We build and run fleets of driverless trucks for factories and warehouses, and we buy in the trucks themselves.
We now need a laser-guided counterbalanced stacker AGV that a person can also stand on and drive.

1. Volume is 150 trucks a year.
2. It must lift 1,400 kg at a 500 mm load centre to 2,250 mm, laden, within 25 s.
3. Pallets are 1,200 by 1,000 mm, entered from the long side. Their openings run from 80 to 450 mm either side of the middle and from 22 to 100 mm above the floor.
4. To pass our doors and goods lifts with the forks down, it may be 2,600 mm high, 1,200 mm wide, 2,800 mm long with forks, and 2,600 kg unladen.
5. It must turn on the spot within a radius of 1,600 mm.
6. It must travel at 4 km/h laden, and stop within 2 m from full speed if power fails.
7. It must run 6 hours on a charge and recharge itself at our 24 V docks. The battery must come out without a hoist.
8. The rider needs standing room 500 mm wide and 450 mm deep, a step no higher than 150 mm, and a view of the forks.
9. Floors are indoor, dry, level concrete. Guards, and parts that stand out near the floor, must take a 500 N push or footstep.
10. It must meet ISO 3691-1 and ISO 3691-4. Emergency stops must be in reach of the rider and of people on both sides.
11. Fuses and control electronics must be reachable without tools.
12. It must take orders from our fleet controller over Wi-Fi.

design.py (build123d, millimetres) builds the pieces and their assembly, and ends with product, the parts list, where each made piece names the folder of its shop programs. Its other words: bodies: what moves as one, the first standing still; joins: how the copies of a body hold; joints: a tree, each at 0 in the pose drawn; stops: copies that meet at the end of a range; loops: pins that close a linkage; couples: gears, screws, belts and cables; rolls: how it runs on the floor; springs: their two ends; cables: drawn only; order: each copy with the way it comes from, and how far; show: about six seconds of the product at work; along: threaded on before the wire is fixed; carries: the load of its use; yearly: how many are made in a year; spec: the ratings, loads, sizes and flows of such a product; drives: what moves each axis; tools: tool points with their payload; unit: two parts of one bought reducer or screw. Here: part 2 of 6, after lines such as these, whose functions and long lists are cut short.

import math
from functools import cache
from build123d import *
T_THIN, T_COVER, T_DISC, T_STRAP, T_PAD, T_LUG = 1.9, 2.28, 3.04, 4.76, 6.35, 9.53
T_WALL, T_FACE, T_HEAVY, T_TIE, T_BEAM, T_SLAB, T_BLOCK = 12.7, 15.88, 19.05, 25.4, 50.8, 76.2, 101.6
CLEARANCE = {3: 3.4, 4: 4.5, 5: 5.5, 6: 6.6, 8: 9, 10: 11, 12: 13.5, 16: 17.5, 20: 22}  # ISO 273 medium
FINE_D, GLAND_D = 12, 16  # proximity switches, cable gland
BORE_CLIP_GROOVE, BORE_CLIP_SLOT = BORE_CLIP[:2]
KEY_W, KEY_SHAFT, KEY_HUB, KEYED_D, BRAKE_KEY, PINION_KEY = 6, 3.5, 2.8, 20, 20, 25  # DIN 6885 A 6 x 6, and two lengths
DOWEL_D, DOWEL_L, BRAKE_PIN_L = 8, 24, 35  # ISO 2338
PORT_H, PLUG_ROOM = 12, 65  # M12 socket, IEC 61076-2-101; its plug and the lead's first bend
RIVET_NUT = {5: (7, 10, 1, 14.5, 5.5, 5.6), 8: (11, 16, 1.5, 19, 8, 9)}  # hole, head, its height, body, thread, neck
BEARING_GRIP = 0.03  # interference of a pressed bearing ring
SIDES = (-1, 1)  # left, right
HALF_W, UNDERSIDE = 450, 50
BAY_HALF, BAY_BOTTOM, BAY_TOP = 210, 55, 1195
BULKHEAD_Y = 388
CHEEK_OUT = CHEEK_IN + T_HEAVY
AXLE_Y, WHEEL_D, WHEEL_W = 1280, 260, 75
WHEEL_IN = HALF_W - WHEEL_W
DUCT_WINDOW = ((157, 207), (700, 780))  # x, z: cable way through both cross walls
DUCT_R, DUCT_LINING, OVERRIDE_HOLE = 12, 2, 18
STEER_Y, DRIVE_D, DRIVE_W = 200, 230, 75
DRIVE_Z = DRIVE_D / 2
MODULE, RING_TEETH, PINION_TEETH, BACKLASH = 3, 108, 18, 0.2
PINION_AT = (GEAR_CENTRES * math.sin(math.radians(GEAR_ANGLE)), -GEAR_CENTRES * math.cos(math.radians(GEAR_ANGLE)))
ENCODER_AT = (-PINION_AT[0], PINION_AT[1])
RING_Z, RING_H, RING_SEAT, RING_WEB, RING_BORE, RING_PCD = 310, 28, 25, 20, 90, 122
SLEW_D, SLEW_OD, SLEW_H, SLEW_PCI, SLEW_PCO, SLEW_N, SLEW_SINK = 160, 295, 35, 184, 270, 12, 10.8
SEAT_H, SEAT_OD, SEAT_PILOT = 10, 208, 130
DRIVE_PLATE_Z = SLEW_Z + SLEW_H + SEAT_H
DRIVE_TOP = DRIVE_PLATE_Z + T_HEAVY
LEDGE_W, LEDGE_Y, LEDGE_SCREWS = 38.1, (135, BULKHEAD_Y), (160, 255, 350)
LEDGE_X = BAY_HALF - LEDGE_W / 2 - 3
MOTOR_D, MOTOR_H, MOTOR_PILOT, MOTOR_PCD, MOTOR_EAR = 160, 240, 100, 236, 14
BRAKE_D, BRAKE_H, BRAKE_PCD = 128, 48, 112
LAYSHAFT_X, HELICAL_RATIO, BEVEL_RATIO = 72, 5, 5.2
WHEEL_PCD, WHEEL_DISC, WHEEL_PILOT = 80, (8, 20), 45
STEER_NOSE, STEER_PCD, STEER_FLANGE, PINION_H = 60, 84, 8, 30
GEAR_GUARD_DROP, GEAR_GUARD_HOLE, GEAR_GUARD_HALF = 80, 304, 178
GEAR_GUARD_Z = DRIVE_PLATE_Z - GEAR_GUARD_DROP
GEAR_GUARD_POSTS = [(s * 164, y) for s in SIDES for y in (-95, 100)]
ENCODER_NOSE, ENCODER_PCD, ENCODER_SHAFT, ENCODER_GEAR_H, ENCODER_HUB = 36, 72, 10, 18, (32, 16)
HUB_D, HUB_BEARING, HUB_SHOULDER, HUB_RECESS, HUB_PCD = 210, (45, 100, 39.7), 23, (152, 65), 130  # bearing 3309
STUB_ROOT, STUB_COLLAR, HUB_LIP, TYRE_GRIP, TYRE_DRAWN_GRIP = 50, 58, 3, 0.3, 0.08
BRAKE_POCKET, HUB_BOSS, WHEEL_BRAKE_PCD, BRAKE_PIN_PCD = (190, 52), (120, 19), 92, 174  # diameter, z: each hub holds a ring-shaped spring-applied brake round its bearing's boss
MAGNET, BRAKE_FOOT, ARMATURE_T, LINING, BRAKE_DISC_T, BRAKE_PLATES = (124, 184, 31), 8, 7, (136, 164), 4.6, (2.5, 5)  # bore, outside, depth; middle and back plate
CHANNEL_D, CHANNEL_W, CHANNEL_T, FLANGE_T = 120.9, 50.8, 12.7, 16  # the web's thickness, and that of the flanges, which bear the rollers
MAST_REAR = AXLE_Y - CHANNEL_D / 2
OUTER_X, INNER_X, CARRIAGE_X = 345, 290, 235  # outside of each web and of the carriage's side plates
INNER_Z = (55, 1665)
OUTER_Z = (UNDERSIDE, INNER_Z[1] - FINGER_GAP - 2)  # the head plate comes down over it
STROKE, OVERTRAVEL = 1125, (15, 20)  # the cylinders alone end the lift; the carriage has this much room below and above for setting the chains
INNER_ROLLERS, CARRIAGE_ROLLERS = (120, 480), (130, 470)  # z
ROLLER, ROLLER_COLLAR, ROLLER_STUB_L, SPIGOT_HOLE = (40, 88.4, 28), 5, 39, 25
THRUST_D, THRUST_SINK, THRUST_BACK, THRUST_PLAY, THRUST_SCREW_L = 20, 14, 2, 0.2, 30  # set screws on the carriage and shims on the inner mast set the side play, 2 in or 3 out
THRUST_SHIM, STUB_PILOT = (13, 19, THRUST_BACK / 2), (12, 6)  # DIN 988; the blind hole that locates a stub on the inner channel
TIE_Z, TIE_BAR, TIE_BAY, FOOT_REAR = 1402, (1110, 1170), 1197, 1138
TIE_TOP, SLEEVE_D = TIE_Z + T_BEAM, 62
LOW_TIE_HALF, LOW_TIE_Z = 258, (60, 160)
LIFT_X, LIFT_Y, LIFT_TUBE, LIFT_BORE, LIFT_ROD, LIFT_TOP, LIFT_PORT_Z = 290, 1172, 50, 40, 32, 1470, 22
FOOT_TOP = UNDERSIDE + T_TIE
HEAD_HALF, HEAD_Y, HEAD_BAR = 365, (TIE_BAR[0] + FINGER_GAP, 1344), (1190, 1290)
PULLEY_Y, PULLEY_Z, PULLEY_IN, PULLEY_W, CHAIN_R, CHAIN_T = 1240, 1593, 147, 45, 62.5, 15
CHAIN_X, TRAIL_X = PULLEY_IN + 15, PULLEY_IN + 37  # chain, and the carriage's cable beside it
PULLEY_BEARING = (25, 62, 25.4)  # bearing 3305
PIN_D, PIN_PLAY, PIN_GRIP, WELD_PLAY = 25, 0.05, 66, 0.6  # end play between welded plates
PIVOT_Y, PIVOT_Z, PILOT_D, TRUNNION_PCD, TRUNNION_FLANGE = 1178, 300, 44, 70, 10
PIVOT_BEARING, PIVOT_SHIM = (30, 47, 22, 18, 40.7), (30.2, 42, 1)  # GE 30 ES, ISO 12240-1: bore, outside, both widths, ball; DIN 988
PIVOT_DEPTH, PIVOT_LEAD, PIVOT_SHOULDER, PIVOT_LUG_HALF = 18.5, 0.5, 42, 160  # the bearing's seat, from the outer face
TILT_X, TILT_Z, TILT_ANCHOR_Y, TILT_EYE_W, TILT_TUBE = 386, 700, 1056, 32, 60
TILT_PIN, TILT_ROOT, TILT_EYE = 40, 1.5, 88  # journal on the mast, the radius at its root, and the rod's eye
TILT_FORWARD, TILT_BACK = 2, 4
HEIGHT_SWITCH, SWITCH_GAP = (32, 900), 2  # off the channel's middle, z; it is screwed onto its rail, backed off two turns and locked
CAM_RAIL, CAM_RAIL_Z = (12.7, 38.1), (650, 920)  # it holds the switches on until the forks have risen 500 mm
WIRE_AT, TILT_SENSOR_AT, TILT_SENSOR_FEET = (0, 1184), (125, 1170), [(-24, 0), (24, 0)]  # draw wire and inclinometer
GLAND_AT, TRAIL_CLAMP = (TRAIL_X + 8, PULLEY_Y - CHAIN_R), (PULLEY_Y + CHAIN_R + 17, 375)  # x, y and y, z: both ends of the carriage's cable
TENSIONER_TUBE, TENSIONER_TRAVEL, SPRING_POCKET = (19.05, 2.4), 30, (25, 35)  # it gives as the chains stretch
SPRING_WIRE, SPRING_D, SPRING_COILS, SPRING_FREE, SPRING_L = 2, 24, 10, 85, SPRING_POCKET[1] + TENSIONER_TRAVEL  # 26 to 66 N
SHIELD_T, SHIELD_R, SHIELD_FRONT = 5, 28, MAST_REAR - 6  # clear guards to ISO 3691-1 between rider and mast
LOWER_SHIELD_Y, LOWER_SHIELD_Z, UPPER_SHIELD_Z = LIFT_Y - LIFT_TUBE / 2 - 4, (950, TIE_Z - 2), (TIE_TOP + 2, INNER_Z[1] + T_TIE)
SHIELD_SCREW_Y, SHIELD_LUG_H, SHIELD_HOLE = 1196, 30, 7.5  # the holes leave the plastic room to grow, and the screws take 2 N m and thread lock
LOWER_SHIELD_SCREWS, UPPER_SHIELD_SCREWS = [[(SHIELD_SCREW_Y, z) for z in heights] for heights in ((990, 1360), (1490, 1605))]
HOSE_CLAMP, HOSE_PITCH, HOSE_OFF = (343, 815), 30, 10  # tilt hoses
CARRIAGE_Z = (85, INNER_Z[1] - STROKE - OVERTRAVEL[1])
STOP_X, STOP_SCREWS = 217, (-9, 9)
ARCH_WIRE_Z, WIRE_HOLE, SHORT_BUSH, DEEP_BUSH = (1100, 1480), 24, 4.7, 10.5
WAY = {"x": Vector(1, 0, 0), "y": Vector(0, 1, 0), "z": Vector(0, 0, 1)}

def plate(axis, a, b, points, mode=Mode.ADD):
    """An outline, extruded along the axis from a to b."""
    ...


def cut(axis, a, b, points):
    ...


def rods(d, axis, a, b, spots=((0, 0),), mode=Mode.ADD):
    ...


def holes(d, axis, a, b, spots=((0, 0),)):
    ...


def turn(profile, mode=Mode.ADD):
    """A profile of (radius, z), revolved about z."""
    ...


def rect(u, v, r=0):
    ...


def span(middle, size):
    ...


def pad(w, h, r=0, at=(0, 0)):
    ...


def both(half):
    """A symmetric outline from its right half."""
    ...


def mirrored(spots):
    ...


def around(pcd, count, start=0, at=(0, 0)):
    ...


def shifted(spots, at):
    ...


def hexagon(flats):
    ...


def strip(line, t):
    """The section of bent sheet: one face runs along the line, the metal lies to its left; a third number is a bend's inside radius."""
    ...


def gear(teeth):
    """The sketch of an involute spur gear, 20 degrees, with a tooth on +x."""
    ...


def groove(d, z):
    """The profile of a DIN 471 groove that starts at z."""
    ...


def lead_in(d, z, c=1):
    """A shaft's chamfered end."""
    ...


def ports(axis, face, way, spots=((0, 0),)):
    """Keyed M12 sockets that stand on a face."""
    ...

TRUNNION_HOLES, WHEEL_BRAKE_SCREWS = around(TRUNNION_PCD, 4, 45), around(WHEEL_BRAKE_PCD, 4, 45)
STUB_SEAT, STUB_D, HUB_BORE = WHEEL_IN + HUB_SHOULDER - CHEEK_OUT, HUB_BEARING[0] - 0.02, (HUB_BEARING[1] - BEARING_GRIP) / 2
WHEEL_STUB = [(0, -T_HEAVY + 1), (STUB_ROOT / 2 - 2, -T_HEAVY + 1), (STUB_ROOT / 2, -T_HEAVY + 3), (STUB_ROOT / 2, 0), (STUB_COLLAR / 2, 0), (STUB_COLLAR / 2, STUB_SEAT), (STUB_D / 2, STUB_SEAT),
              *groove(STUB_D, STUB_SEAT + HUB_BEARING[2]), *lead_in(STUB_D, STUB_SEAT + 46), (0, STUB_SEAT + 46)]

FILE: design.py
WHEEL_HUB = [(44, HUB_BOSS[1]), (BRAKE_POCKET[0] / 2, HUB_BOSS[1]), (BRAKE_POCKET[0] / 2, -HUB_LIP), (HUB_D / 2 + HUB_LIP, -HUB_LIP), (HUB_D / 2 + HUB_LIP, 0), ((HUB_D + TYRE_GRIP) / 2, 0), *lead_in(HUB_D + TYRE_GRIP, WHEEL_W, 2),
             (HUB_RECESS[0] / 2 + 4, WHEEL_W), (HUB_RECESS[0] / 2, HUB_RECESS[1]), (HUB_BEARING[1] / 2 + 1, HUB_RECESS[1]), (HUB_BORE, HUB_RECESS[1] - 1), (HUB_BORE, HUB_SHOULDER), (44, HUB_SHOULDER)]
CAP_Z, CAP_T, CAP_D = HUB_SHOULDER + HUB_BEARING[2], 6, HUB_RECESS[0] - 5
HUB_CAP = [(44, CAP_Z), (HUB_BEARING[1] / 2 - 1, CAP_Z), (HUB_BEARING[1] / 2 - 0.2, CAP_Z + 0.8), (HUB_BEARING[1] / 2 - 0.2, HUB_RECESS[1]), (CAP_D / 2, HUB_RECESS[1]), *lead_in(CAP_D, HUB_RECESS[1] + CAP_T),
           (51, HUB_RECESS[1] + CAP_T), (48, WHEEL_W - 1), (0, WHEEL_W - 1), (0, WHEEL_W - 5), (44, WHEEL_W - 5)]
HUB_SCREWS, BRAKE_PINS = around(HUB_PCD, 4, 45), around(BRAKE_PIN_PCD, 3)
BRAKE_SEAT, BRAKE_GAP = CHEEK_OUT - WHEEL_IN, 0.4
ARMATURE_FACE, BRAKE_SLOT = BRAKE_SEAT + MAGNET[2] + BRAKE_GAP + ARMATURE_T, BRAKE_DISC_T + BRAKE_GAP
BRAKE_SLOTS = (ARMATURE_FACE, ARMATURE_FACE + BRAKE_SLOT + BRAKE_PLATES[0])


def turned(profile):
    with BuildPart() as part:
        turn(profile)
    return part.part


def make_wheel_stub():
    return turned(WHEEL_STUB)


def make_wheel_hub():
    with BuildPart() as part:
        turn(WHEEL_HUB)
        turn(rect((HUB_BOSS[0] / 2, BRAKE_POCKET[0] / 2), (HUB_BOSS[1], BRAKE_POCKET[1])), Mode.SUBTRACT)
        holes(6, "z", HUB_RECESS[1], BRAKE_POCKET[1], HUB_SCREWS)
        holes(DOWEL_D, "z", BRAKE_POCKET[1], WHEEL_W, BRAKE_PINS)
    return part.part


def make_hub_cap():
    with BuildPart() as part:
        turn(HUB_CAP)
        holes(CLEARANCE[6], "z", HUB_RECESS[1], HUB_RECESS[1] + CAP_T, HUB_SCREWS)
    return part.part


def make_wheel_brake_body():
    """Magnet with its coil and springs, armature, middle plate and back plate; its inner flange is screwed to the cheek."""
    (bore, outside, deep), end = MAGNET, BRAKE_SLOTS[1] + BRAKE_SLOT + BRAKE_PLATES[1]
    with BuildPart() as part:
        turn([(36, BRAKE_SEAT), (outside / 2, BRAKE_SEAT), *lead_in(outside, ARMATURE_FACE), (LINING[1] / 2, ARMATURE_FACE), *lead_in(LINING[1], end), (bore / 2, end), (bore / 2, BRAKE_SEAT + BRAKE_FOOT), (36, BRAKE_SEAT + BRAKE_FOOT)])
        turn(rect((outside / 2 - 6, outside / 2), (BRAKE_SEAT + deep, BRAKE_SEAT + deep + BRAKE_GAP)), Mode.SUBTRACT)  # air gap
        for z in BRAKE_SLOTS:
            turn(rect((LINING[0] / 2 - 1, outside / 2), (z, z + BRAKE_SLOT)), Mode.SUBTRACT)
        holes(CLEARANCE[8], "z", BRAKE_SEAT, BRAKE_SEAT + BRAKE_FOOT, WHEEL_BRAKE_SCREWS)
    return part.part


def make_wheel_brake_disc():
    """Two float on three pins of the hub."""
    z = span(BRAKE_SLOT / 2, BRAKE_DISC_T)
    with BuildPart() as part:
        turn(rect((LINING[0] / 2, BRAKE_POCKET[0] / 2 - 1), z))
        holes(DOWEL_D + 0.1, "z", *z, BRAKE_PINS)
    return part.part


def make_dowel(length=DOWEL_L):
    return turned([(0, 0), (DOWEL_D / 2 - 0.8, 0), (DOWEL_D / 2, 0.8), *lead_in(DOWEL_D, length, 0.8), (0, length)])


def tyre(bore, d, z):
    return turned([(bore / 2, z[0] + 1), (bore / 2 + 1, z[0]), (bore / 2 + 6, z[0]), (d / 2, z[0] + 3, 7), (d / 2, z[1] - 3, 7), (bore / 2, z[1])])


def make_load_tyre():
    return tyre(HUB_D + TYRE_GRIP - TYRE_DRAWN_GRIP, WHEEL_D, (0, WHEEL_W))  # the band's bore is HUB_D as sold; drawn stretched over its hub


def inner_ring(d, od, w):
    """A sealed bearing's inner ring."""
    return turned([(d / 2 + 0.8, 0), (d / 2 + (od - d) / 7, 0), (d / 2 + (od - d) / 7, w), (d / 2 + 0.8, w), (d / 2, w - 0.8), (d / 2, 0.8)])


def outer_ring(d, od, w):
    """Its outer ring, with the seals standing back from the faces."""
    lip, rim = d / 2 + (od - d) / 7 + 0.05, od / 2 - (od - d) / 7
    return turned([(rim, 0), (od / 2 - 1, 0), (od / 2, 1), (od / 2, w - 1), (od / 2 - 1, w), (rim, w), (rim, w - 1), (lip, w - 1), (lip, 1), (rim, 1)])


# ================================================================ drive unit (about the steering axis)
RING_GEAR = [(RING_BORE / 2 + 1, 0), (MODULE * (RING_TEETH + 2) / 2, 0), (MODULE * (RING_TEETH + 2) / 2, RING_H), (SLEW_OD / 2 + 0.05, RING_H), (SLEW_OD / 2 + 0.05, RING_SEAT), (123, RING_SEAT),
             (118, RING_WEB), (RING_BORE / 2, RING_WEB), (RING_BORE / 2, 1)]
SEAT_RING = [(MOTOR_PILOT / 2, -6), (SLEW_D / 2 - 1, -6), (SLEW_D / 2 - 0.03, -5), (SLEW_D / 2 - 0.03, 0), (SEAT_OD / 2, 0), (SEAT_OD / 2, SEAT_H), (SEAT_PILOT / 2, SEAT_H),
             *lead_in(SEAT_PILOT, SEAT_H + T_HEAVY - 1), (MOTOR_PILOT / 2 + 1, SEAT_H + T_HEAVY - 1), (MOTOR_PILOT / 2, SEAT_H + T_HEAVY - 2)]
PINION_R = MODULE * (PINION_TEETH + 2) / 2
PINION = [(KEYED_D / 2, 0), (PINION_R, 0), (PINION_R, PINION_H), (KEYED_D / 2 + 0.5, PINION_H), (KEYED_D / 2, PINION_H - 0.5)]
ENCODER_GEAR = [(ENCODER_SHAFT / 2, 0), (PINION_R, 0), (PINION_R, ENCODER_GEAR_H), (ENCODER_HUB[0] / 2, ENCODER_GEAR_H), *lead_in(ENCODER_HUB[0], ENCODER_GEAR_H + ENCODER_HUB[1]), (ENCODER_SHAFT / 2, ENCODER_GEAR_H + ENCODER_HUB[1])]
PINION_Z, ENCODER_GEAR_Z, GRUB_Z = RING_Z - 1, RING_Z + 5, ENCODER_GEAR_H + ENCODER_HUB[1] / 2
MOTOR_FEET, STEER_FEET, ENCODER_FEET = around(MOTOR_PCD, 4, 15), around(STEER_PCD, 4, 0), around(ENCODER_PCD, 3, 105)
RING_SCREWS, SLEW_INNER, SLEW_OUTER = around(RING_PCD, 6, 30), around(SLEW_PCI, SLEW_N), around(SLEW_PCO, SLEW_N)
WHEEL_SCREWS, BRAKE_SCREWS, TACHO_SCREWS = shifted(around(WHEEL_PCD, 5, 90), (0, DRIVE_Z)), around(BRAKE_PCD, 3, 90), around(76, 2)
MOTOR_TOP = DRIVE_TOP + MOTOR_H
BRAKE_TOP = MOTOR_TOP + BRAKE_H
TACHO_TOP, TACHO_PORTS = BRAKE_TOP + 26, [(13, 0), (-13, 0)]


def make_drive_plate():
    z = (DRIVE_PLATE_Z, DRIVE_TOP)
    with BuildPart() as part:
        plate("z", *z, both([(BAY_HALF - 40, 10 - STEER_Y, 12), (BAY_HALF - 2, 52 - STEER_Y, 12), (BAY_HALF - 2, BULKHEAD_Y - 8 - STEER_Y, 12)]))
        holes(SEAT_PILOT + 0.4, "z", *z)
        holes(STEER_NOSE + 0.4, "z", *z, [PINION_AT])
        holes(ENCODER_NOSE + 0.4, "z", *z, [ENCODER_AT])
        holes(CLEARANCE[10], "z", *z, SLEW_INNER)
        holes(8, "z", *z, MOTOR_FEET)
        holes(6, "z", *z, shifted(STEER_FEET, PINION_AT) + shifted(ENCODER_FEET, ENCODER_AT) + GEAR_GUARD_POSTS)
        holes(12, "z", *z, mirrored([(LEDGE_X, y - STEER_Y) for y in LEDGE_SCREWS]))
    return part.part


def make_gear_guard():
    """A tray under the steering gears. Its opening runs out to the front, so that it comes off to the rear past the gearbox."""
    z, rear, front, half = (GEAR_GUARD_Z - T_THIN, GEAR_GUARD_Z), 5 - STEER_Y, BULKHEAD_Y - 8 - STEER_Y, GEAR_GUARD_HALF
    with BuildPart() as part:
        plate("x", *span(0, 2 * half - 12), strip([(rear, DRIVE_PLATE_Z + 2), (rear, z[0], T_THIN), (front, z[0])], T_THIN))
        plate("y", rear + 6, front, strip([(-half, DRIVE_PLATE_Z - 2), (-half, z[0], T_THIN), (half, z[0], T_THIN), (half, DRIVE_PLATE_Z - 2)], T_THIN))
        holes(GEAR_GUARD_HOLE, "z", *z)
        cut("z", *z, rect(span(0, GEAR_GUARD_HOLE), (0, front)))
        holes(11, "z", *z, [PINION_AT])
        holes(CLEARANCE[6], "z", *z, GEAR_GUARD_POSTS)
    return part.part


def make_seat_ring():
    with BuildPart() as part:
        turn(SEAT_RING)
        holes(CLEARANCE[10], "z", 0, SEAT_H, SLEW_INNER)
    return part.part


def toothed(profile, teeth):
    with BuildPart() as part:
        extrude(gear(teeth), amount=max(z for _, z in profile), dir=WAY["z"])
        turn([(r + (r >= MODULE * (teeth + 2) / 2), z) for r, z in profile], Mode.INTERSECT)
    return part.part


def make_ring_gear():
    with BuildPart() as part:
        add(toothed(RING_GEAR, RING_TEETH))
        holes(CLEARANCE[10], "z", 0, RING_WEB, RING_SCREWS)
        holes(10, "z", 0, RING_SEAT, SLEW_OUTER)
    return part.part


def make_steering_pinion():
    with BuildPart() as part:
        add(toothed(PINION, PINION_TEETH))
        cut("z", 0, PINION_H, rect((0, KEYED_D / 2 + KEY_HUB), span(0, KEY_W)))
    return part.part


def make_encoder_gear():
    with BuildPart() as part:
        add(toothed(ENCODER_GEAR, PINION_TEETH))
        holes(5, "x", 0, ENCODER_HUB[0], [(0, GRUB_Z)])
    return part.part


SLEW_RACE, SLEW_VEE, SLEW_EDGE, SLEW_TAPS = 227.5 / 2, 9.9, 1.75, (10, "z", SLEW_H, 0, SLEW_INNER)


def make_slewing_inner_ring():
    bore, race, mid = SLEW_D / 2, SLEW_RACE - 0.25, SLEW_H / 2
    with BuildPart() as part:
        turn([(bore + SLEW_EDGE, 0), (race, 0), (race, mid - SLEW_VEE), (SLEW_RACE, mid - SLEW_VEE), (SLEW_RACE + SLEW_VEE, mid), (SLEW_RACE, mid + SLEW_VEE), (race, mid + SLEW_VEE), (race, SLEW_H),
              (bore + SLEW_EDGE, SLEW_H), (bore, SLEW_H - SLEW_EDGE), (bore, SLEW_EDGE)])
        holes(*SLEW_TAPS)
    return part.part


def make_slewing_outer_ring():
    race, mid = SLEW_RACE + 0.25, SLEW_H / 2
    with BuildPart() as part:
        turn([(race, 0), (SLEW_OD / 2 - SLEW_EDGE, 0), (SLEW_OD / 2, SLEW_EDGE), *lead_in(SLEW_OD, SLEW_H, SLEW_EDGE), (race, SLEW_H), (race, mid + SLEW_VEE), (race + SLEW_VEE, mid), (race, mid - SLEW_VEE)])
        holes(CLEARANCE[10], "z", 0, SLEW_H, SLEW_OUTER)
        holes(17.5, "z", SLEW_H - SLEW_SINK, SLEW_H, SLEW_OUTER)
    return part.part


GEARBOX_TAPS = (10, "z", RING_Z, RING_Z - 21, RING_SCREWS)
OUTPUT_TAPS = (12, "x", WHEEL_DISC[1], 40, WHEEL_SCREWS)
HELICAL_Z, INPUT_R, BEVEL_R, SOCKET_Z = (250, 282), LAYSHAFT_X / (1 + HELICAL_RATIO), 13, 300
SOCKET_TOP, SHAFT_FLOAT, SHAFT_PLAY = RING_Z + 14, 2, 0.3  # the motor's shaft floats in its socket, clear of the floor and of the rim
INPUT_BEARING = (47, 290, 304)  # it locates the input shaft in the case: diameter, z
DRIVE_AXIS, LAYSHAFT = [(0, DRIVE_Z)], [(LAYSHAFT_X, 0)]


def make_gearbox_case():
    with BuildPart() as part:
        plate("z", 238, RING_Z, rect((-76, 148), span(0, 152), 75))
        rods(RING_BORE - 0.05, "z", RING_Z, RING_Z + 8)
        rods(170, "x", 44, 122, DRIVE_AXIS)
        rods(96, "x", 122, 130, DRIVE_AXIS)  # bearing cap
        plate("x", 44, 112, both([(70, DRIVE_Z + 30), (52, 200, 60), (66, 240)]))
        rods(13, "x", 122, 128, around(140, 8, 22.5, DRIVE_AXIS[0]))  # cover bolts
        holes(128, "z", HELICAL_Z[0] - 2, HELICAL_Z[1] + 2, LAYSHAFT)
        holes(32.1, "z", HELICAL_Z[0] - 2, RING_Z + 8)
        holes(INPUT_BEARING[0] + 0.1, "z", INPUT_BEARING[1] - 0.05, INPUT_BEARING[2] + 0.05)
        holes(16.1, "z", HELICAL_Z[0] - 9.05, HELICAL_Z[0])
        holes(30.1, "z", DRIVE_Z + 50, HELICAL_Z[0], LAYSHAFT)
        holes(146, "x", 54, 104, DRIVE_AXIS)
        holes(WHEEL_PILOT + 0.1, "x", 44, 120, DRIVE_AXIS)
        holes(*GEARBOX_TAPS)
    return part.part


def flatted(a, b, play=0, mode=Mode.ADD):
    """The motor shaft's drive end, which has four flats."""
    plate("z", a, b, pad(KEYED_D - 2 + play, KEYED_D - 8 + play, 2), mode)


def make_gearbox_input():
    with BuildPart() as part:
        rods(2 * INPUT_R - 0.2, "z", *HELICAL_Z)
        rods(16, "z", HELICAL_Z[0] - 9, HELICAL_Z[0])
        rods(32, "z", HELICAL_Z[1] + 3, SOCKET_TOP)
        rods(INPUT_BEARING[0], "z", *INPUT_BEARING[1:])
        rods(20, "z", HELICAL_Z[1], HELICAL_Z[1] + 3)
        flatted(SOCKET_Z - SHAFT_FLOAT, SOCKET_TOP, SHAFT_PLAY, Mode.SUBTRACT)
    return part.part


def make_gearbox_layshaft():
    with BuildPart() as part:
        rods(2 * (LAYSHAFT_X - INPUT_R) - 0.2, "z", HELICAL_Z[0], HELICAL_Z[1] - 2)
        rods(30, "z", DRIVE_Z + 75, HELICAL_Z[0])
        turn([(0, DRIVE_Z + 48), (BEVEL_R - 4, DRIVE_Z + 48), (BEVEL_R, DRIVE_Z + 68), (BEVEL_R, DRIVE_Z + 75), (0, DRIVE_Z + 75)])
    return part.part


def make_gearbox_output():
    with BuildPart() as part:
        rods(WHEEL_PILOT, "x", WHEEL_DISC[0] + 2, 119.5, DRIVE_AXIS)
        rods(108, "x", WHEEL_DISC[1], 43.5, DRIVE_AXIS)
        rods(2 * BEVEL_R * BEVEL_RATIO, "x", LAYSHAFT_X + BEVEL_R + 0.3, 102, DRIVE_AXIS)  # crown wheel
        holes(*OUTPUT_TAPS)
    return part.part


def make_drive_wheel():
    rim, half = DRIVE_D / 2 - 22, DRIVE_W / 2
    profile = [(WHEEL_PILOT / 2 + 0.03, WHEEL_DISC[0]), (rim - 22, WHEEL_DISC[0], 8), (rim - 10, -half), (rim, -half), (rim, half), (rim - 10, half), (rim - 16, WHEEL_DISC[1], 6), (WHEEL_PILOT / 2 + 0.03, WHEEL_DISC[1])]
    with BuildPart() as part:
        turn(profile)
        holes(CLEARANCE[12], "z", *WHEEL_DISC, around(WHEEL_PCD, 5, 180))
    return part.part


def make_drive_tyre():
    return tyre(DRIVE_D - 44, DRIVE_D, span(0, DRIVE_W))


BRAKE_TAPS = (6, "z", MOTOR_TOP, MOTOR_TOP - 15, BRAKE_SCREWS)
TACHO_TAPS = (4, "z", BRAKE_TOP, BRAKE_TOP - 10, TACHO_SCREWS)
CORE_Z, MOTOR_TERMINALS = (DRIVE_TOP + 50, MOTOR_TOP - 60), [(x, MOTOR_TOP - 30) for x in (-26, 0, 26)]


def make_traction_stator():
    with BuildPart() as part:
        rods(MOTOR_D, "z", DRIVE_TOP, MOTOR_TOP)
        rods(MOTOR_PILOT - 0.05, "z", DRIVE_TOP - 8, DRIVE_TOP)
        with BuildSketch(Plane.XY.offset(DRIVE_TOP)):
            with PolarLocations(MOTOR_PCD / 2 - 20, 4, 15):
                SlotOverall(64, 24)
        extrude(amount=MOTOR_EAR)
        with BuildSketch(Plane.XY.offset(MOTOR_TOP - 48)):  # vents of the end shield
            with PolarLocations(MOTOR_D / 2, 20, 9):
                Rectangle(20, 11)
        extrude(amount=30, mode=Mode.SUBTRACT)
        with BuildSketch(Plane.XY.offset(CORE_Z[0])):  # the stack lies between the end shields
            Circle(MOTOR_D / 2)
            Circle(MOTOR_D / 2 - 4, mode=Mode.SUBTRACT)
        extrude(amount=CORE_Z[1] - CORE_Z[0], mode=Mode.SUBTRACT)
        rods(7, "z", CORE_Z[0], CORE_Z[1], around(MOTOR_D - 8, 4, 45))  # tie rods
        plate("y", -MOTOR_D / 2 + 12, -MOTOR_D / 2 - 8, pad(84, 36, 4, MOTOR_TERMINALS[1]))
        rods(14, "y", -MOTOR_D / 2 - 8, -MOTOR_D / 2 - 20, MOTOR_TERMINALS)
        holes(91, "z", DRIVE_TOP + 20, MOTOR_TOP - 22)
        holes(25.1, "z", DRIVE_TOP - 8, MOTOR_TOP)
        holes(CLEARANCE[8], "z", DRIVE_TOP, DRIVE_TOP + MOTOR_EAR, MOTOR_FEET)
        holes(*BRAKE_TAPS)
    return part.part


def keyway(z, length):
    cut("x", KEYED_D / 2 - KEY_SHAFT, KEYED_D, pad(KEY_W, length, KEY_W / 2 - 0.01, (0, z)))


def make_traction_rotor():
    with BuildPart() as part:
        flatted(SOCKET_Z, SOCKET_TOP + SHAFT_FLOAT)
        rods(25, "z", SOCKET_TOP + SHAFT_FLOAT, MOTOR_TOP + 0.5)
        rods(90, "z", *CORE_Z)
        rods(44, "z", DRIVE_TOP + 20.1, MOTOR_TOP - 22.1)
        rods(KEYED_D, "z", MOTOR_TOP, MOTOR_TOP + 26)
        rods(12, "z", MOTOR_TOP + 26, BRAKE_TOP + 18)
        keyway(MOTOR_TOP + 13, BRAKE_KEY)
    return part.part


def make_key(length):
    with BuildPart() as part:
        plate("x", KEYED_D / 2 - KEY_SHAFT, KEYED_D / 2 - KEY_SHAFT + KEY_W, pad(KEY_W, length, KEY_W / 2 - 0.01))
    return part.part


def make_brake_body():
    with BuildPart() as part:
        turn([(17.5, MOTOR_TOP + 9.7), (BRAKE_D / 2, MOTOR_TOP + 9.7), (BRAKE_D / 2, MOTOR_TOP + 16), (BRAKE_D / 2 - 2, MOTOR_TOP + 16), (BRAKE_D / 2 - 2, MOTOR_TOP + 17), (BRAKE_D / 2, MOTOR_TOP + 17),
              *lead_in(BRAKE_D, BRAKE_TOP, 1.5), (17.5, BRAKE_TOP)])
        rods(11, "z", MOTOR_TOP, MOTOR_TOP + 10, BRAKE_SCREWS)
        holes(CLEARANCE[6], "z", MOTOR_TOP, BRAKE_TOP, BRAKE_SCREWS)
        holes(*TACHO_TAPS)
    return part.part


def make_brake_disc():
    with BuildPart() as part:
        rods(98, "z", MOTOR_TOP + 0.5, MOTOR_TOP + 9.5)
        rods(34, "z", MOTOR_TOP + 0.5, MOTOR_TOP + 25)
        holes(KEYED_D, "z", MOTOR_TOP, MOTOR_TOP + 25)
        cut("z", MOTOR_TOP, MOTOR_TOP + 25, rect((0, KEYED_D / 2 + KEY_HUB), span(0, KEY_W)))
    return part.part


def make_motor_encoder():
    with BuildPart() as part:
        plate("z", BRAKE_TOP, BRAKE_TOP + 3, pad(90, 24, 8))
        rods(58, "z", BRAKE_TOP, TACHO_TOP)
        ports("z", TACHO_TOP, 1, TACHO_PORTS)
        holes(13, "z", BRAKE_TOP, BRAKE_TOP + 19)
        holes(CLEARANCE[4], "z", BRAKE_TOP, BRAKE_TOP + 3, TACHO_SCREWS)
    return part.part


STEER_TOP, NOSE_Z = DRIVE_TOP + 250, RING_Z + RING_H + 8
STEER_TERMINALS, STEER_PORT = [(x, 12) for x in (-16, 0, 16)], (0, -14)  # U, V, W; its encoder
PINION_TAP = (6, "z", PINION_Z + 0.5, PINION_Z + 18, [(0, 0)])


def make_steering_motor():
    with BuildPart() as part:
        turn([(0, DRIVE_TOP + 30), (13.05, DRIVE_TOP + 30), (13.05, NOSE_Z), (STEER_NOSE / 2 - 1, NOSE_Z), (STEER_NOSE / 2, NOSE_Z + 1), (STEER_NOSE / 2, DRIVE_TOP), (49, DRIVE_TOP), (49, DRIVE_TOP + STEER_FLANGE),
              (34, DRIVE_TOP + STEER_FLANGE), (34, DRIVE_TOP + 85), (36, DRIVE_TOP + 85), (36, DRIVE_TOP + 105), (34.5, DRIVE_TOP + 105), (34.5, STEER_TOP - 45), (36, STEER_TOP - 45), (36, STEER_TOP, 6), (0, STEER_TOP)])
        rods(10, "z", STEER_TOP, STEER_TOP + PORT_H, STEER_TERMINALS)
        ports("z", STEER_TOP, 1, [STEER_PORT])
        holes(CLEARANCE[6], "z", DRIVE_TOP, DRIVE_TOP + STEER_FLANGE, STEER_FEET)
    return part.part


def make_steering_shaft():
    with BuildPart() as part:
        turn([(0, PINION_Z + 0.5), (KEYED_D / 2 - 0.6, PINION_Z + 0.5), (KEYED_D / 2 - 0.01, PINION_Z + 1.1), (KEYED_D / 2 - 0.01, PINION_Z + PINION_H), (13, PINION_Z + PINION_H), (13, DRIVE_TOP + 29.9), (0, DRIVE_TOP + 29.9)])
        keyway(PINION_Z + PINION_H / 2, PINION_KEY)
        holes(*PINION_TAP)
    return part.part


def make_end_washer():
    return turned(rect((3.3, 14), (0, 3)))


ENCODER_TOP = DRIVE_TOP + 62

def make_steering_encoder():
    with BuildPart() as part:
        rods(ENCODER_NOSE, "z", NOSE_Z + 8, DRIVE_TOP)
        rods(86, "z", DRIVE_TOP, DRIVE_TOP + STEER_FLANGE)
        rods(56, "z", DRIVE_TOP, ENCODER_TOP)
        ports("z", ENCODER_TOP, 1)
        holes(ENCODER_SHAFT + 0.05, "z", NOSE_Z, DRIVE_TOP + 20)
        holes(CLEARANCE[6], "z", DRIVE_TOP, DRIVE_TOP + STEER_FLANGE, ENCODER_FEET)
    return part.part


def make_encoder_shaft():
    with BuildPart() as part:
        rods(ENCODER_SHAFT - 0.03, "z", ENCODER_GEAR_Z, DRIVE_TOP + 19.9)
        cut("z", ENCODER_GEAR_Z, NOSE_Z + 2, rect((ENCODER_SHAFT / 2 - 1, ENCODER_SHAFT), span(0, ENCODER_SHAFT)))
    return part.part


# ================================================================ mast
def channel(z, spots, depth=CHANNEL_T):
    """Mast profile: its back lies on y = 0 and it opens toward +y."""
    with BuildPart() as part:
        plate("z", *z, rect(span(0, CHANNEL_D), (0, CHANNEL_W)))
        cut("z", *z, rect(span(0, CHANNEL_D - 2 * FLANGE_T), (CHANNEL_T, CHANNEL_W)))
        for d, spot in spots:
            holes(d, "y", 0, depth, [spot])
    return part.part


def make_outer_channel():
    return channel(OUTER_Z, [(SPIGOT_HOLE, (0, TILT_Z)), (FINE_D, HEIGHT_SWITCH)])


def make_inner_channel():
    """Its holes are blind, so that the carriage's thrust pads slide on an unbroken web."""
    return channel(INNER_Z, [(STUB_PILOT[0], (0, z)) for z in INNER_ROLLERS], STUB_PILOT[1])


def make_cam_rail():
    """The height switch's target, on the inner channel's back."""
    with BuildPart() as part:
        plate("z", *CAM_RAIL_Z, rect(span(HEIGHT_SWITCH[0], CAM_RAIL[0]), (-CAM_RAIL[1], 0)))
    return part.part


def mast_tie_half(rear, bar):
    """Half of a tie that is welded to the outer channels' backs and lets the inner mast pass."""
    inner = OUTER_X - CHANNEL_W
    return [(OUTER_X, rear, 28), (OUTER_X, MAST_REAR), (inner, MAST_REAR), (inner, MAST_REAR - 5), (LOW_TIE_HALF + 4, MAST_REAR - 5), (LOW_TIE_HALF + 4, TIE_BAY), (CHAIN_X - 22, TIE_BAY), (CHAIN_X - 50, bar)]


REEL_FEET = shifted([(-85, -28), (-15, -28)], WIRE_AT)


def make_mast_foot():
    z = (UNDERSIDE, FOOT_TOP)
    with BuildPart() as part:
        plate("z", *z, both(mast_tie_half(FOOT_REAR, TIE_BAY - 4)))
        holes(CLEARANCE[12], "z", *z, mirrored([(LIFT_X, LIFT_Y)]))
        holes(6, "z", *z, REEL_FEET + shifted(TILT_SENSOR_FEET, TILT_SENSOR_AT))
    return part.part


def make_mast_tie():
    """Both chains pull on it. With its sleeve out, a lift cylinder leans far enough to be drawn past the head plate."""
    z = (TIE_Z, TIE_TOP)
    with BuildPart() as part:
        plate("z", *z, both(mast_tie_half(*TIE_BAR)))
        holes(SLEEVE_D, "z", *z, mirrored([(LIFT_X, LIFT_Y)]))
        holes(CLEARANCE[16], "z", *z, mirrored([(CHAIN_X, PULLEY_Y - CHAIN_R)]))
        holes(19.5, "z", *z, [GLAND_AT])
        holes(SPRING_POCKET[0], "z", TIE_Z, TIE_Z + SPRING_POCKET[1], [GLAND_AT])
    return part.part


def shield(y, z, screws):
    """It wraps the lift cylinders from one upright to the other."""
    with BuildPart() as part:
        plate("z", *z, strip(both([(OUTER_X, SHIELD_FRONT), (OUTER_X, y, SHIELD_R)]), SHIELD_T))
        holes(SHIELD_HOLE, "x", -HALF_W, HALF_W, screws)
    return part.part


def make_lower_shield():
    """It reaches from behind the dash to the mast tie."""
    return shield(LOWER_SHIELD_Y, LOWER_SHIELD_Z, LOWER_SHIELD_SCREWS)


def make_upper_shield():
    """It covers chains and pulleys to the mast's top; its back and its wings stay a finger's gap from the head plate."""
    with BuildPart() as part:
        add(shield(TIE_BAR[0], UPPER_SHIELD_Z, UPPER_SHIELD_SCREWS))
        for s in SIDES:
            cut("y", TIE_BAR[0] - SHIELD_T, SHIELD_FRONT, rect((s * (OUTER_X - SHIELD_R - 12), s * HALF_W), (OUTER_Z[1], UPPER_SHIELD_Z[1] + 20), 8))
    return part.part


def make_shield_lug():
    low, high = span(0, SHIELD_LUG_H)
    with BuildPart() as part:
        plate("x", *span(0, T_LUG), [(SHIELD_SCREW_Y - 14, low, 8), (MAST_REAR, low), (MAST_REAR, high), (SHIELD_SCREW_Y - 14, high, 8)])
        holes(6, "x", *span(0, T_LUG), [(SHIELD_SCREW_Y, 0)])
    return part.part


def make_cylinder_sleeve():
    """It is slit, 0.4 larger than its hole, and 2% smaller than the cylinder."""
    r, bore = SLEEVE_D / 2, 0.98 * LIFT_TUBE / 2
    with BuildPart() as part:
        turn([(bore, 4), (r + 4, 4), (r + 4, 0), (r + 0.2, 0), (r + 0.2, -28), (r - 1.5, -30), (bore, -30)])
        cut("z", -30, 4, rect(span(0, 1), (0, -SLEEVE_D)))
    return part.part


TENSIONER_L, TENSIONER_TAP = T_BEAM + TENSIONER_TRAVEL, 10


def make_tensioner_tube():
    """A gland in each end grips the carriage's cable."""
    d, wall = TENSIONER_TUBE
    with BuildPart() as part:
        turn(rect((d / 2 - wall, d / 2), (0, TENSIONER_L)))
        for end, way in ((0, 1), (TENSIONER_L, -1)):
            holes(GLAND_D, "z", end, end + way * TENSIONER_TAP)
    return part.part


def make_tensioner_spring():
    return turned(rect((SPRING_D / 2 - SPRING_WIRE, SPRING_D / 2), (0, SPRING_L)))


PIVOT_SEAT = PIVOT_BEARING[1] - BEARING_GRIP
PIVOT_LUG = [(MAST_REAR, PIVOT_LUG_HALF), (MAST_REAR - 12, PIVOT_LUG_HALF, 4), (PIVOT_Y - 42, 40, 40)]  # its upper half
PIVOT_RELIEF = [(MAST_REAR - 4, 55, 15), (MAST_REAR, 65)]  # no seam lies beside the bore


def make_pivot_lug():
    """The bearing is pressed in from outside against a shoulder, which takes the mast's side thrust. The left one lies upside down."""
    half, x = PIVOT_RELIEF + PIVOT_LUG, (OUTER_X - T_TIE, OUTER_X)
    with BuildPart() as part:
        plate("x", *x, [*half, *[(y, -z, *r) for y, z, *r in reversed(half)]])
        holes(PIVOT_SHOULDER, "x", *x, [(PIVOT_Y, 0)])
        holes(PIVOT_SEAT, "x", OUTER_X, OUTER_X - PIVOT_DEPTH, [(PIVOT_Y, 0)])
        chamfer(part.faces().sort_by(Axis.X)[-1].inner_wires()[0].edges(), PIVOT_LEAD)
    return part.part


PIVOT_X, JOURNAL_D = OUTER_X - PIVOT_DEPTH + PIVOT_BEARING[3] / 2, PIVOT_BEARING[0] - 0.04
PILOT_L = CHEEK_OUT - PIVOT_X - PIVOT_BEARING[2] / 2 - PIVOT_SHIM[2]  # shims are added or left out to suit the welded frames
TRUNNION_L = CHEEK_OUT - PIVOT_X + PIVOT_BEARING[2] / 2 + 2
TRUNNION = [(0, -TRUNNION_FLANGE), (44, -TRUNNION_FLANGE), (45, -TRUNNION_FLANGE + 1), (45, 0), (PILOT_D / 2 - 0.03, 0), *lead_in(PILOT_D - 0.06, PILOT_L), (JOURNAL_D / 2, PILOT_L), *lead_in(JOURNAL_D, TRUNNION_L, 1.5), (0, TRUNNION_L)]
SPIGOT = [(0, -CHANNEL_T), (SPIGOT_HOLE / 2 - 0.7, -CHANNEL_T), (SPIGOT_HOLE / 2 - 0.2, 0.5 - CHANNEL_T), (SPIGOT_HOLE / 2 - 0.2, 0)]  # flush in the web, where the thrust pads slide
TILT_SEAT, TILT_JOURNAL = TILT_X - TILT_EYE_W / 2 - OUTER_X - 0.3, TILT_PIN - PIN_PLAY
TILT_STUB = [*SPIGOT, (39, 0), (39, 9), (26, 16), (26, TILT_SEAT), (TILT_JOURNAL / 2, TILT_SEAT, TILT_ROOT), *groove(TILT_JOURNAL, TILT_SEAT + TILT_EYE_W + 0.6), *lead_in(TILT_JOURNAL, TILT_SEAT + 39), (0, TILT_SEAT + 39)]
CLEVIS_PIN = [(0, -4), (15, -4), (15.5, -3.5), (15.5, 0), ((PIN_D - PIN_PLAY) / 2, 0), *groove(PIN_D - PIN_PLAY, PIN_GRIP + WELD_PLAY), *lead_in(PIN_D - PIN_PLAY, PIN_GRIP + 4.6, 0.8), (0, PIN_GRIP + 4.6)]
ROLLER_SEAT = ROLLER[0] + BEARING_GRIP
ROLLER_JOURNAL = [(26, 0), (26, ROLLER_COLLAR), (ROLLER_SEAT / 2, ROLLER_COLLAR), *groove(ROLLER_SEAT, ROLLER_COLLAR + ROLLER[2]), *lead_in(ROLLER_SEAT, ROLLER_STUB_L, 0.6),
               (THRUST_D / 2 + 0.5, ROLLER_STUB_L), (THRUST_D / 2, ROLLER_STUB_L - 0.5), (THRUST_D / 2, ROLLER_STUB_L - THRUST_SINK), (0, ROLLER_STUB_L - THRUST_SINK)]
PILOT_R, PILOT_END = STUB_PILOT[0] / 2 - 0.1, 1 - STUB_PILOT[1]
ROLLER_STUB, BLIND_STUB = [*SPIGOT, *ROLLER_JOURNAL], [(0, PILOT_END), (PILOT_R - 0.5, PILOT_END), (PILOT_R, PILOT_END + 0.5), (PILOT_R, 0), *ROLLER_JOURNAL]
THRUST_SEAT = ROLLER_STUB_L - THRUST_SINK + THRUST_BACK
THRUST_L = OUTER_X - CHANNEL_T - INNER_X - THRUST_PLAY - THRUST_SEAT - T_DISC
THRUST_PAD = [(0, 0), (THRUST_D / 2 - 0.8, 0), (THRUST_D / 2 + 0.025, 1.2), *lead_in(THRUST_D + 0.05, THRUST_L), (0, THRUST_L)]
PULLEY_SEAT = span(PULLEY_W / 2, PULLEY_BEARING[2])
CHAIN_GROOVE, TRAIL_GROOVE = span(CHAIN_X - PULLEY_IN, 22), span(TRAIL_X - PULLEY_IN, 10)
PULLEY_RIM, PULLEY_BORE = CHAIN_R + 6, (PULLEY_BEARING[1] - BEARING_GRIP) / 2  # the rim runs too near the head plate for the cable to climb out
CHAIN_PULLEY = [(PULLEY_BORE - 4, 0), (PULLEY_RIM, 0), (PULLEY_RIM, CHAIN_GROOVE[0]), (CHAIN_R - CHAIN_T / 2, CHAIN_GROOVE[0]), (CHAIN_R - CHAIN_T / 2, CHAIN_GROOVE[1]), (PULLEY_RIM, CHAIN_GROOVE[1]),
                (PULLEY_RIM, TRAIL_GROOVE[0]), (CHAIN_R - 4, TRAIL_GROOVE[0]), (CHAIN_R - 4, TRAIL_GROOVE[1]), (PULLEY_RIM, TRAIL_GROOVE[1]), (PULLEY_RIM, PULLEY_W), (PULLEY_BORE + 1, PULLEY_W), (PULLEY_BORE, PULLEY_W - 1),
                (PULLEY_BORE, PULLEY_SEAT[1] + BORE_CLIP_SLOT), (BORE_CLIP_GROOVE / 2, PULLEY_SEAT[1] + BORE_CLIP_SLOT), (BORE_CLIP_GROOVE / 2, PULLEY_SEAT[1]), (PULLEY_BORE, PULLEY_SEAT[1]),
                (PULLEY_BORE, PULLEY_SEAT[0]), (PULLEY_BORE - 4, PULLEY_SEAT[0])]
SPACER_L = (PIN_GRIP - 2 * T_LUG - PULLEY_BEARING[2]) / 2 - 0.07  # the cheeks are welded on a gauge block; the spacers are faced to suit
PULLEY_SPACER = [(PIN_D / 2 + 0.1, 0), (17, 0), (17, SPACER_L), (PIN_D / 2 + 0.1, SPACER_L)]


def make_pivot_inner_ring():
    bore, _, width, _, ball = PIVOT_BEARING
    with BuildPart() as part:
        Sphere(ball / 2)
        turn(rect((bore / 2, ball), span(0, width)), Mode.INTERSECT)
    return part.part


def make_pivot_outer_ring():
    _, outside, _, width, ball = PIVOT_BEARING
    with BuildPart() as part:
        turn([(0, -width / 2), (outside / 2 - 0.6, -width / 2), (outside / 2, 0.6 - width / 2), *lead_in(outside, width / 2, 0.6), (0, width / 2)])
        Sphere(ball / 2 + 0.04, mode=Mode.SUBTRACT)
    return part.part


def make_trunnion():
    with BuildPart() as part:
        turn(TRUNNION)
        holes(CLEARANCE[10], "z", -TRUNNION_FLANGE, 0, TRUNNION_HOLES)
        holes(6, "z", -TRUNNION_FLANGE, 0)  # grease nipple, and the way from it to the bearing
        holes(5, "z", 0, TRUNNION_L - 6)
        holes(3, "x", -JOURNAL_D, JOURNAL_D, [(0, CHEEK_OUT - PIVOT_X)])
    return part.part


GREASE_NIPPLE_D = 6  # thread, major diameter
GREASE_NIPPLE_DEEP = 5.5  # length of the thread
GREASE_NIPPLE_AF = 7  # hexagon, across flats
GREASE_NIPPLE_BODY = 3  # height of the hexagon
GREASE_NIPPLE_ANGLE = 0  # the head's lean from the thread's axis
GREASE_NIPPLE_Z = 3  # height at which the head's axis leaves the thread's
GREASE_NIPPLE_OUT = 0  # along the head's axis to its foot
GREASE_NIPPLE_HEAD = 6.5  # diameter of the head's bead, which the coupler grips


def make_grease_nipple_nipple():
    lean = math.radians(GREASE_NIPPLE_ANGLE)
    along = (math.sin(lean), 0, math.cos(lean))
    with BuildPart() as nipple:
        Cylinder(GREASE_NIPPLE_D / 2, GREASE_NIPPLE_DEEP, align=(Align.CENTER, Align.CENTER, Align.MAX))
        chamfer(nipple.edges().group_by(Axis.Z)[0], 0.6)
        with BuildSketch():
            RegularPolygon(GREASE_NIPPLE_AF / 2, 6, major_radius=False, rotation=30)  # a flat faces +x
        extrude(amount=GREASE_NIPPLE_BODY)
        with BuildSketch(Plane(origin=(0, 0, GREASE_NIPPLE_Z), x_dir=(along[2], 0, -along[0]), z_dir=(0, -1, 0))):  # half the head
            f = GREASE_NIPPLE_OUT
            Polygon((0, 0), (3, 0), (3, f), (2.45, f + 1.4), (2.45, f + 2.8), (GREASE_NIPPLE_HEAD / 2, f + 3.8), (GREASE_NIPPLE_HEAD / 2, f + 4.9), (1.6, f + 7.5), (0, f + 7.5), align=None)
        revolve(axis=Axis((0, 0, GREASE_NIPPLE_Z), along))
        with Locations(Plane(origin=(0, 0, GREASE_NIPPLE_Z), x_dir=(along[2], 0, -along[0]), z_dir=along).offset(GREASE_NIPPLE_OUT + 7.5)):
            Cylinder(1, 1, mode=Mode.SUBTRACT)
            with Locations((0, 0, -0.9)):
                Sphere(0.9)  # the ball that closes it
        with Locations((0, 0, -GREASE_NIPPLE_DEEP)):
            Cylinder(1.25, GREASE_NIPPLE_DEEP + GREASE_NIPPLE_Z, align=(Align.CENTER, Align.CENTER, Align.MIN), mode=Mode.SUBTRACT)
    return nipple.part


def make_tilt_stub():
    return turned(TILT_STUB)


def make_clevis_pin():
    return turned(CLEVIS_PIN)


def make_roller_stub():
    with BuildPart() as part:
        turn(ROLLER_STUB)
        holes(12, "z", -CHANNEL_T, ROLLER_STUB_L - THRUST_SINK)
    return part.part


def make_blind_stub():
    """It carries a roller of the inner mast; shims lie behind its thrust pad."""
    return turned(BLIND_STUB)


def make_thrust_disc():
    """It spreads the push of the set screw or the shims over the pad."""
    with BuildPart() as part:
        rods(THRUST_D - 0.6, "z", 0, T_DISC)
    return part.part


def make_thrust_pad():
    return turned(THRUST_PAD)


def make_chain_pulley():
    return turned(CHAIN_PULLEY)


def make_pulley_spacer():
    return turned(PULLEY_SPACER)


STOP_Z = (LOW_TIE_Z[0] + CARRIAGE_Z[0]) / 2
WIRE_CLIP_Z = LOW_TIE_Z[1] - 12


def make_lower_tie():
    y = (MAST_REAR - T_HEAVY, MAST_REAR)
    with BuildPart() as part:
        plate("y", *y, rect(span(0, 2 * LOW_TIE_HALF), LOW_TIE_Z, 4))
        holes(8, "y", *y, mirrored([(STOP_X + dx, STOP_Z) for dx in STOP_SCREWS]))
        holes(6, "y", *y, [(WIRE_AT[0], WIRE_CLIP_Z)])
    return part.part


def make_carriage_stop():
    with BuildPart() as part:
        plate("x", *span(0, 35), rect((MAST_REAR, MAST_REAR + 38.1), (CARRIAGE_Z[0] - T_TIE, CARRIAGE_Z[0])))
        holes(CLEARANCE[8], "y", MAST_REAR, MAST_REAR + 38.1, [(dx, STOP_Z) for dx in STOP_SCREWS])
    return part.part


def make_head_plate():
    z = (INNER_Z[1], INNER_Z[1] + T_TIE)
    with BuildPart() as part:
        plate("z", *z, both([(CARRIAGE_X - 10, HEAD_BAR[0], 20), (LIFT_X - 35, HEAD_Y[0], 15), (HEAD_HALF, HEAD_Y[0], 20), (HEAD_HALF, HEAD_Y[1], 10), (CARRIAGE_X - 5, HEAD_Y[1], 5), (CARRIAGE_X - 25, HEAD_BAR[1], 20)]))
        holes(CLEARANCE[12], "z", *z, mirrored([(LIFT_X, LIFT_Y)]))
    return part.part


def make_pulley_cheek():
    with BuildPart() as part:
        plate("x", *span(0, T_LUG), [(PULLEY_Y - 40, INNER_Z[1]), (PULLEY_Y - 40, PULLEY_Z - 38, 25), (PULLEY_Y + 40, PULLEY_Z - 38, 25), (PULLEY_Y + 40, INNER_Z[1])])
        holes(PIN_D, "x", *span(0, T_LUG), [(PULLEY_Y, PULLEY_Z)])
    return part.part


PISTON_Z, PISTON_H, PORT_D, PORT_PITCH = FOOT_TOP + 45, 40, 13.2, 1.337  # port G 1/4
LIFT_BASE_TAP, LIFT_ROD_TAP = (12, "z", FOOT_TOP, FOOT_TOP + 18, [(0, 0)]), (12, "z", INNER_Z[1], INNER_Z[1] - 25, [(0, 0)])
LIFT_PORT = (PORT_D, "x", -LIFT_TUBE / 2 + 3, -LIFT_TUBE / 2 + 16, [(0, FOOT_TOP + LIFT_PORT_Z + 6)])


def make_lift_barrel():
    with BuildPart() as part:
        turn([(0, FOOT_TOP), (LIFT_TUBE / 2 - 1, FOOT_TOP), (LIFT_TUBE / 2, FOOT_TOP + 1), *lead_in(LIFT_TUBE, LIFT_TOP, 2), (LIFT_ROD / 2 + 0.05, LIFT_TOP), (LIFT_ROD / 2 + 0.05, PISTON_Z + PISTON_H + STROKE),
              (LIFT_BORE / 2, PISTON_Z + PISTON_H + STROKE), (LIFT_BORE / 2, PISTON_Z), (0, PISTON_Z)])
        cut("x", LIFT_PORT[2], -LIFT_TUBE, pad(30, 26, 0, LIFT_PORT[4][0]))  # spot face
        holes(*LIFT_PORT)
        holes(5, "z", LIFT_PORT[4][0][1], PISTON_Z, [(-12, 0)])  # oil way
        holes(*LIFT_BASE_TAP)
    return part.part


def make_lift_rod():
    with BuildPart() as part:
        rods(LIFT_BORE - 0.1, "z", PISTON_Z, PISTON_Z + PISTON_H)
        rods(LIFT_ROD, "z", PISTON_Z, INNER_Z[1])
        holes(*LIFT_ROD_TAP)
    return part.part


def make_burst_valve():
    with BuildPart() as part:
        rods(PORT_D, "z", -11, 0)
        plate("z", 0, 22, hexagon(19))
        rods(15, "z", 22, 36)
    return part.part


def tilt_length(angle):
    """A tilt cylinder's length between its pins, with the mast leant back by the angle."""
    stub = Vector(0, AXLE_Y, TILT_Z).rotate(Axis((0, PIVOT_Y, PIVOT_Z), WAY["x"]), angle)
    return (stub - Vector(0, TILT_ANCHOR_Y, TILT_Z)).length


TILT_L, TILT_NECK, TILT_PISTON = tilt_length(0), 30, (76, 101)  # from the rear pin
TILT_STROKE = [tilt_length(angle) - TILT_L for angle in (TILT_BACK, -TILT_FORWARD)]  # 42 in all: the pistons are the tilt's stops
TILT_ROOM = [end + travel for end, travel in zip(TILT_PISTON, TILT_STROKE)]
TILT_PORTS, TILT_GLAND = (52, 112), 146


def make_tilt_barrel():
    with BuildPart() as part:
        rods(TILT_TUBE, "y", TILT_NECK, TILT_GLAND)
        chamfer(part.edges().filter_by(GeomType.CIRCLE), 2)
        rods(20, "z", 0, TILT_TUBE / 2 + 14, [(0, y) for y in TILT_PORTS])
        plate("x", *span(0, TILT_EYE_W), [(-23, -24, 19), (TILT_NECK, -18), (TILT_NECK, 18), (-23, 24, 19)])
        holes(PIN_D + 0.05, "x", *span(0, TILT_EYE_W))
        holes(50, "y", *TILT_ROOM)
        holes(30.1, "y", TILT_ROOM[1], TILT_GLAND)
    return part.part


def make_tilt_rod():
    with BuildPart() as part:
        rods(TILT_EYE, "x", *span(0, TILT_EYE_W), [(TILT_L, 0)])
        holes(TILT_PIN, "x", *span(0, TILT_EYE_W), [(TILT_L, 0)])
        chamfer(part.edges().filter_by(GeomType.CIRCLE), TILT_ROOT)
        rods(7, "z", TILT_EYE / 2 - 2, TILT_EYE / 2 + 10, [(0, TILT_L)])  # grease nipple
        rods(28, "y", TILT_L - TILT_EYE / 2 - 2, TILT_L - TILT_EYE / 2 + 6)
        rods(30, "y", TILT_PISTON[0], TILT_L - TILT_EYE / 2 - 2)
        rods(49.9, "y", *TILT_PISTON)
    return part.part


ANCHOR_EYE, ANCHOR_STUD = 62, (-90, 32)
ANCHOR_PIN_Z = -84  # an ISO 8752 spring pin keeps the nuts from running off
SPRING_PIN_D = 4  # nominal diameter: that of the drilled hole
SPRING_PIN_L = 24  # length
SPRING_PIN_WALL = 0.8  # wall thickness
SPRING_PIN_CHAMFER = 0.75  # length of the tapered ends
SPRING_PIN_SLOT = 0.48  # slot width, fitted


def make_chain_anchor():
    with BuildPart() as part:
        rods(16, "z", *ANCHOR_STUD)
        holes(SPRING_PIN_D, "y", -8, 8, [(0, ANCHOR_PIN_Z)])
        plate("x", *span(0, 20), rect(span(0, 18), (ANCHOR_STUD[1], ANCHOR_EYE), 4))
        for x in (-5, 5):  # the chain's leaves lie in the slots, on the pin
            cut("x", *span(x, 4.2), rect(span(0, 18), (ANCHOR_EYE - 18, ANCHOR_EYE)))
        rods(5, "x", *span(0, 24), [(0, ANCHOR_EYE - 8)])
    return part.part


def make_spring_pin_pin():
    with BuildPart() as pin:
        with Locations((0, 0, -SPRING_PIN_L / 2)):
            Cylinder(SPRING_PIN_D / 2, SPRING_PIN_L)
            chamfer(pin.edges().filter_by(GeomType.CIRCLE), SPRING_PIN_CHAMFER, 0.5 * SPRING_PIN_WALL)
            Cylinder(SPRING_PIN_D / 2 - SPRING_PIN_WALL, SPRING_PIN_L, mode=Mode.SUBTRACT)
        with Locations((0, -SPRING_PIN_D / 2, -SPRING_PIN_L / 2)):
            Box(SPRING_PIN_SLOT, SPRING_PIN_D, SPRING_PIN_L, mode=Mode.SUBTRACT)
    return pin.part


REEL_TOP = FOOT_TOP + 56
REEL_PORT, REEL_LINK = (-15, REEL_TOP - 20), (-8, FOOT_TOP + 20)  # y, z: the bus comes in, and goes on to the inclinometer


def make_height_encoder():
    with BuildPart() as part:
        plate("z", FOOT_TOP, FOOT_TOP + 8, rect((-95, 12), (-38, 8), 4))
        plate("x", -76, -24, rect((-38, 8), (FOOT_TOP, REEL_TOP), 8))
        plate("x", -24, 12, rect((-18, 8), (FOOT_TOP, REEL_TOP - 6), 3))
        ports("x", -76, -1, [REEL_PORT])
        ports("x", 12, 1, [REEL_LINK])
        holes(CLEARANCE[6], "z", FOOT_TOP, FOOT_TOP + 8, shifted(REEL_FEET, (-WIRE_AT[0], -WIRE_AT[1])))
    return part.part


def make_cable_bush(length):
    """The rubber is 0.4 larger than its hole."""
    r = WIRE_HOLE / 2
    return turned([(r - 1.5, 2), (r + 2, 2), (r + 2, 0), (r + 0.2, 0), (r + 0.2, 0.7 - length), (r - 0.5, -length), (r - 1.5, -length)])


def washer(bore, outside, t):
    return turned(rect((bore / 2, outside / 2), (0, t)))


def make_duct_grommet():
    """The rubber is 0.4 larger than its window."""
    w, h = [b - a for a, b in DUCT_WINDOW]
    with BuildPart() as part:
        plate("z", 0, DUCT_LINING, pad(w + 6, h + 6, DUCT_R + 3))
        plate("z", -T_WALL, 0, pad(w + 0.4, h + 0.4, DUCT_R + 0.2))
        cut("z", -T_WALL, DUCT_LINING, pad(w - 2 * DUCT_LINING, h - 2 * DUCT_LINING, DUCT_R - DUCT_LINING))
    return part.part


def make_cable_gland():
    with BuildPart() as part:
        turn([(0, -8), (GLAND_D / 2, -8), (GLAND_D / 2, 0), (7.6, 0), (7.6, 5.5), (10.6, 5.5), (10.6, 25, 5), (0, 25)])
        plate("z", 0, 3.5, hexagon(19))
        holes(8, "z", -8, 25)
    return part.part


TRAIL_CLAMP_H, HOSE_CLAMP_H = 41, 22


def make_cable_clamp():
    """Both halves; its screw lies on the z axis."""
    off = TRAIL_CLAMP[0] - PULLEY_Y - CHAIN_R
    with BuildPart() as part:
        plate("z", 0, TRAIL_CLAMP_H, rect((-9, off + 9), span(0, 30), 3))
        holes(8, "y", *span(0, 30), [(off, CARRIAGE_IN - TRAIL_X)])
        holes(CLEARANCE[6], "z", 0, TRAIL_CLAMP_H)
    return part.part


def make_hose_clamp():
    with BuildPart() as part:
        plate("z", 0, HOSE_CLAMP_H, pad(16, 2 * HOSE_PITCH, 3))
        holes(10, "x", *span(0, 16), [(y, HOSE_OFF) for y in span(0, HOSE_PITCH)])
        holes(CLEARANCE[6], "z", 0, HOSE_CLAMP_H)
    return part.part


def rivet_nut(d):
    hole, head, high, body, thread, neck = RIVET_NUT[d]
    return turned([(d / 2, -body), (hole / 2 - 0.4, -body), (hole / 2, 0.4 - body), (hole / 2, 0), (head / 2, 0), (head / 2, high), (neck / 2, high), (neck / 2, thread - body), (d / 2, thread - body)])


def make_wire_clip():
    with BuildPart() as part:
        rods(6, "z", -12, 0)
        plate("z", 0, MAST_REAR - T_HEAVY - WIRE_AT[1] + 4, hexagon(10))
    return part.part


SWITCH_NOSE = INNER_X + CAM_RAIL[1] + SWITCH_GAP - OUTER_X
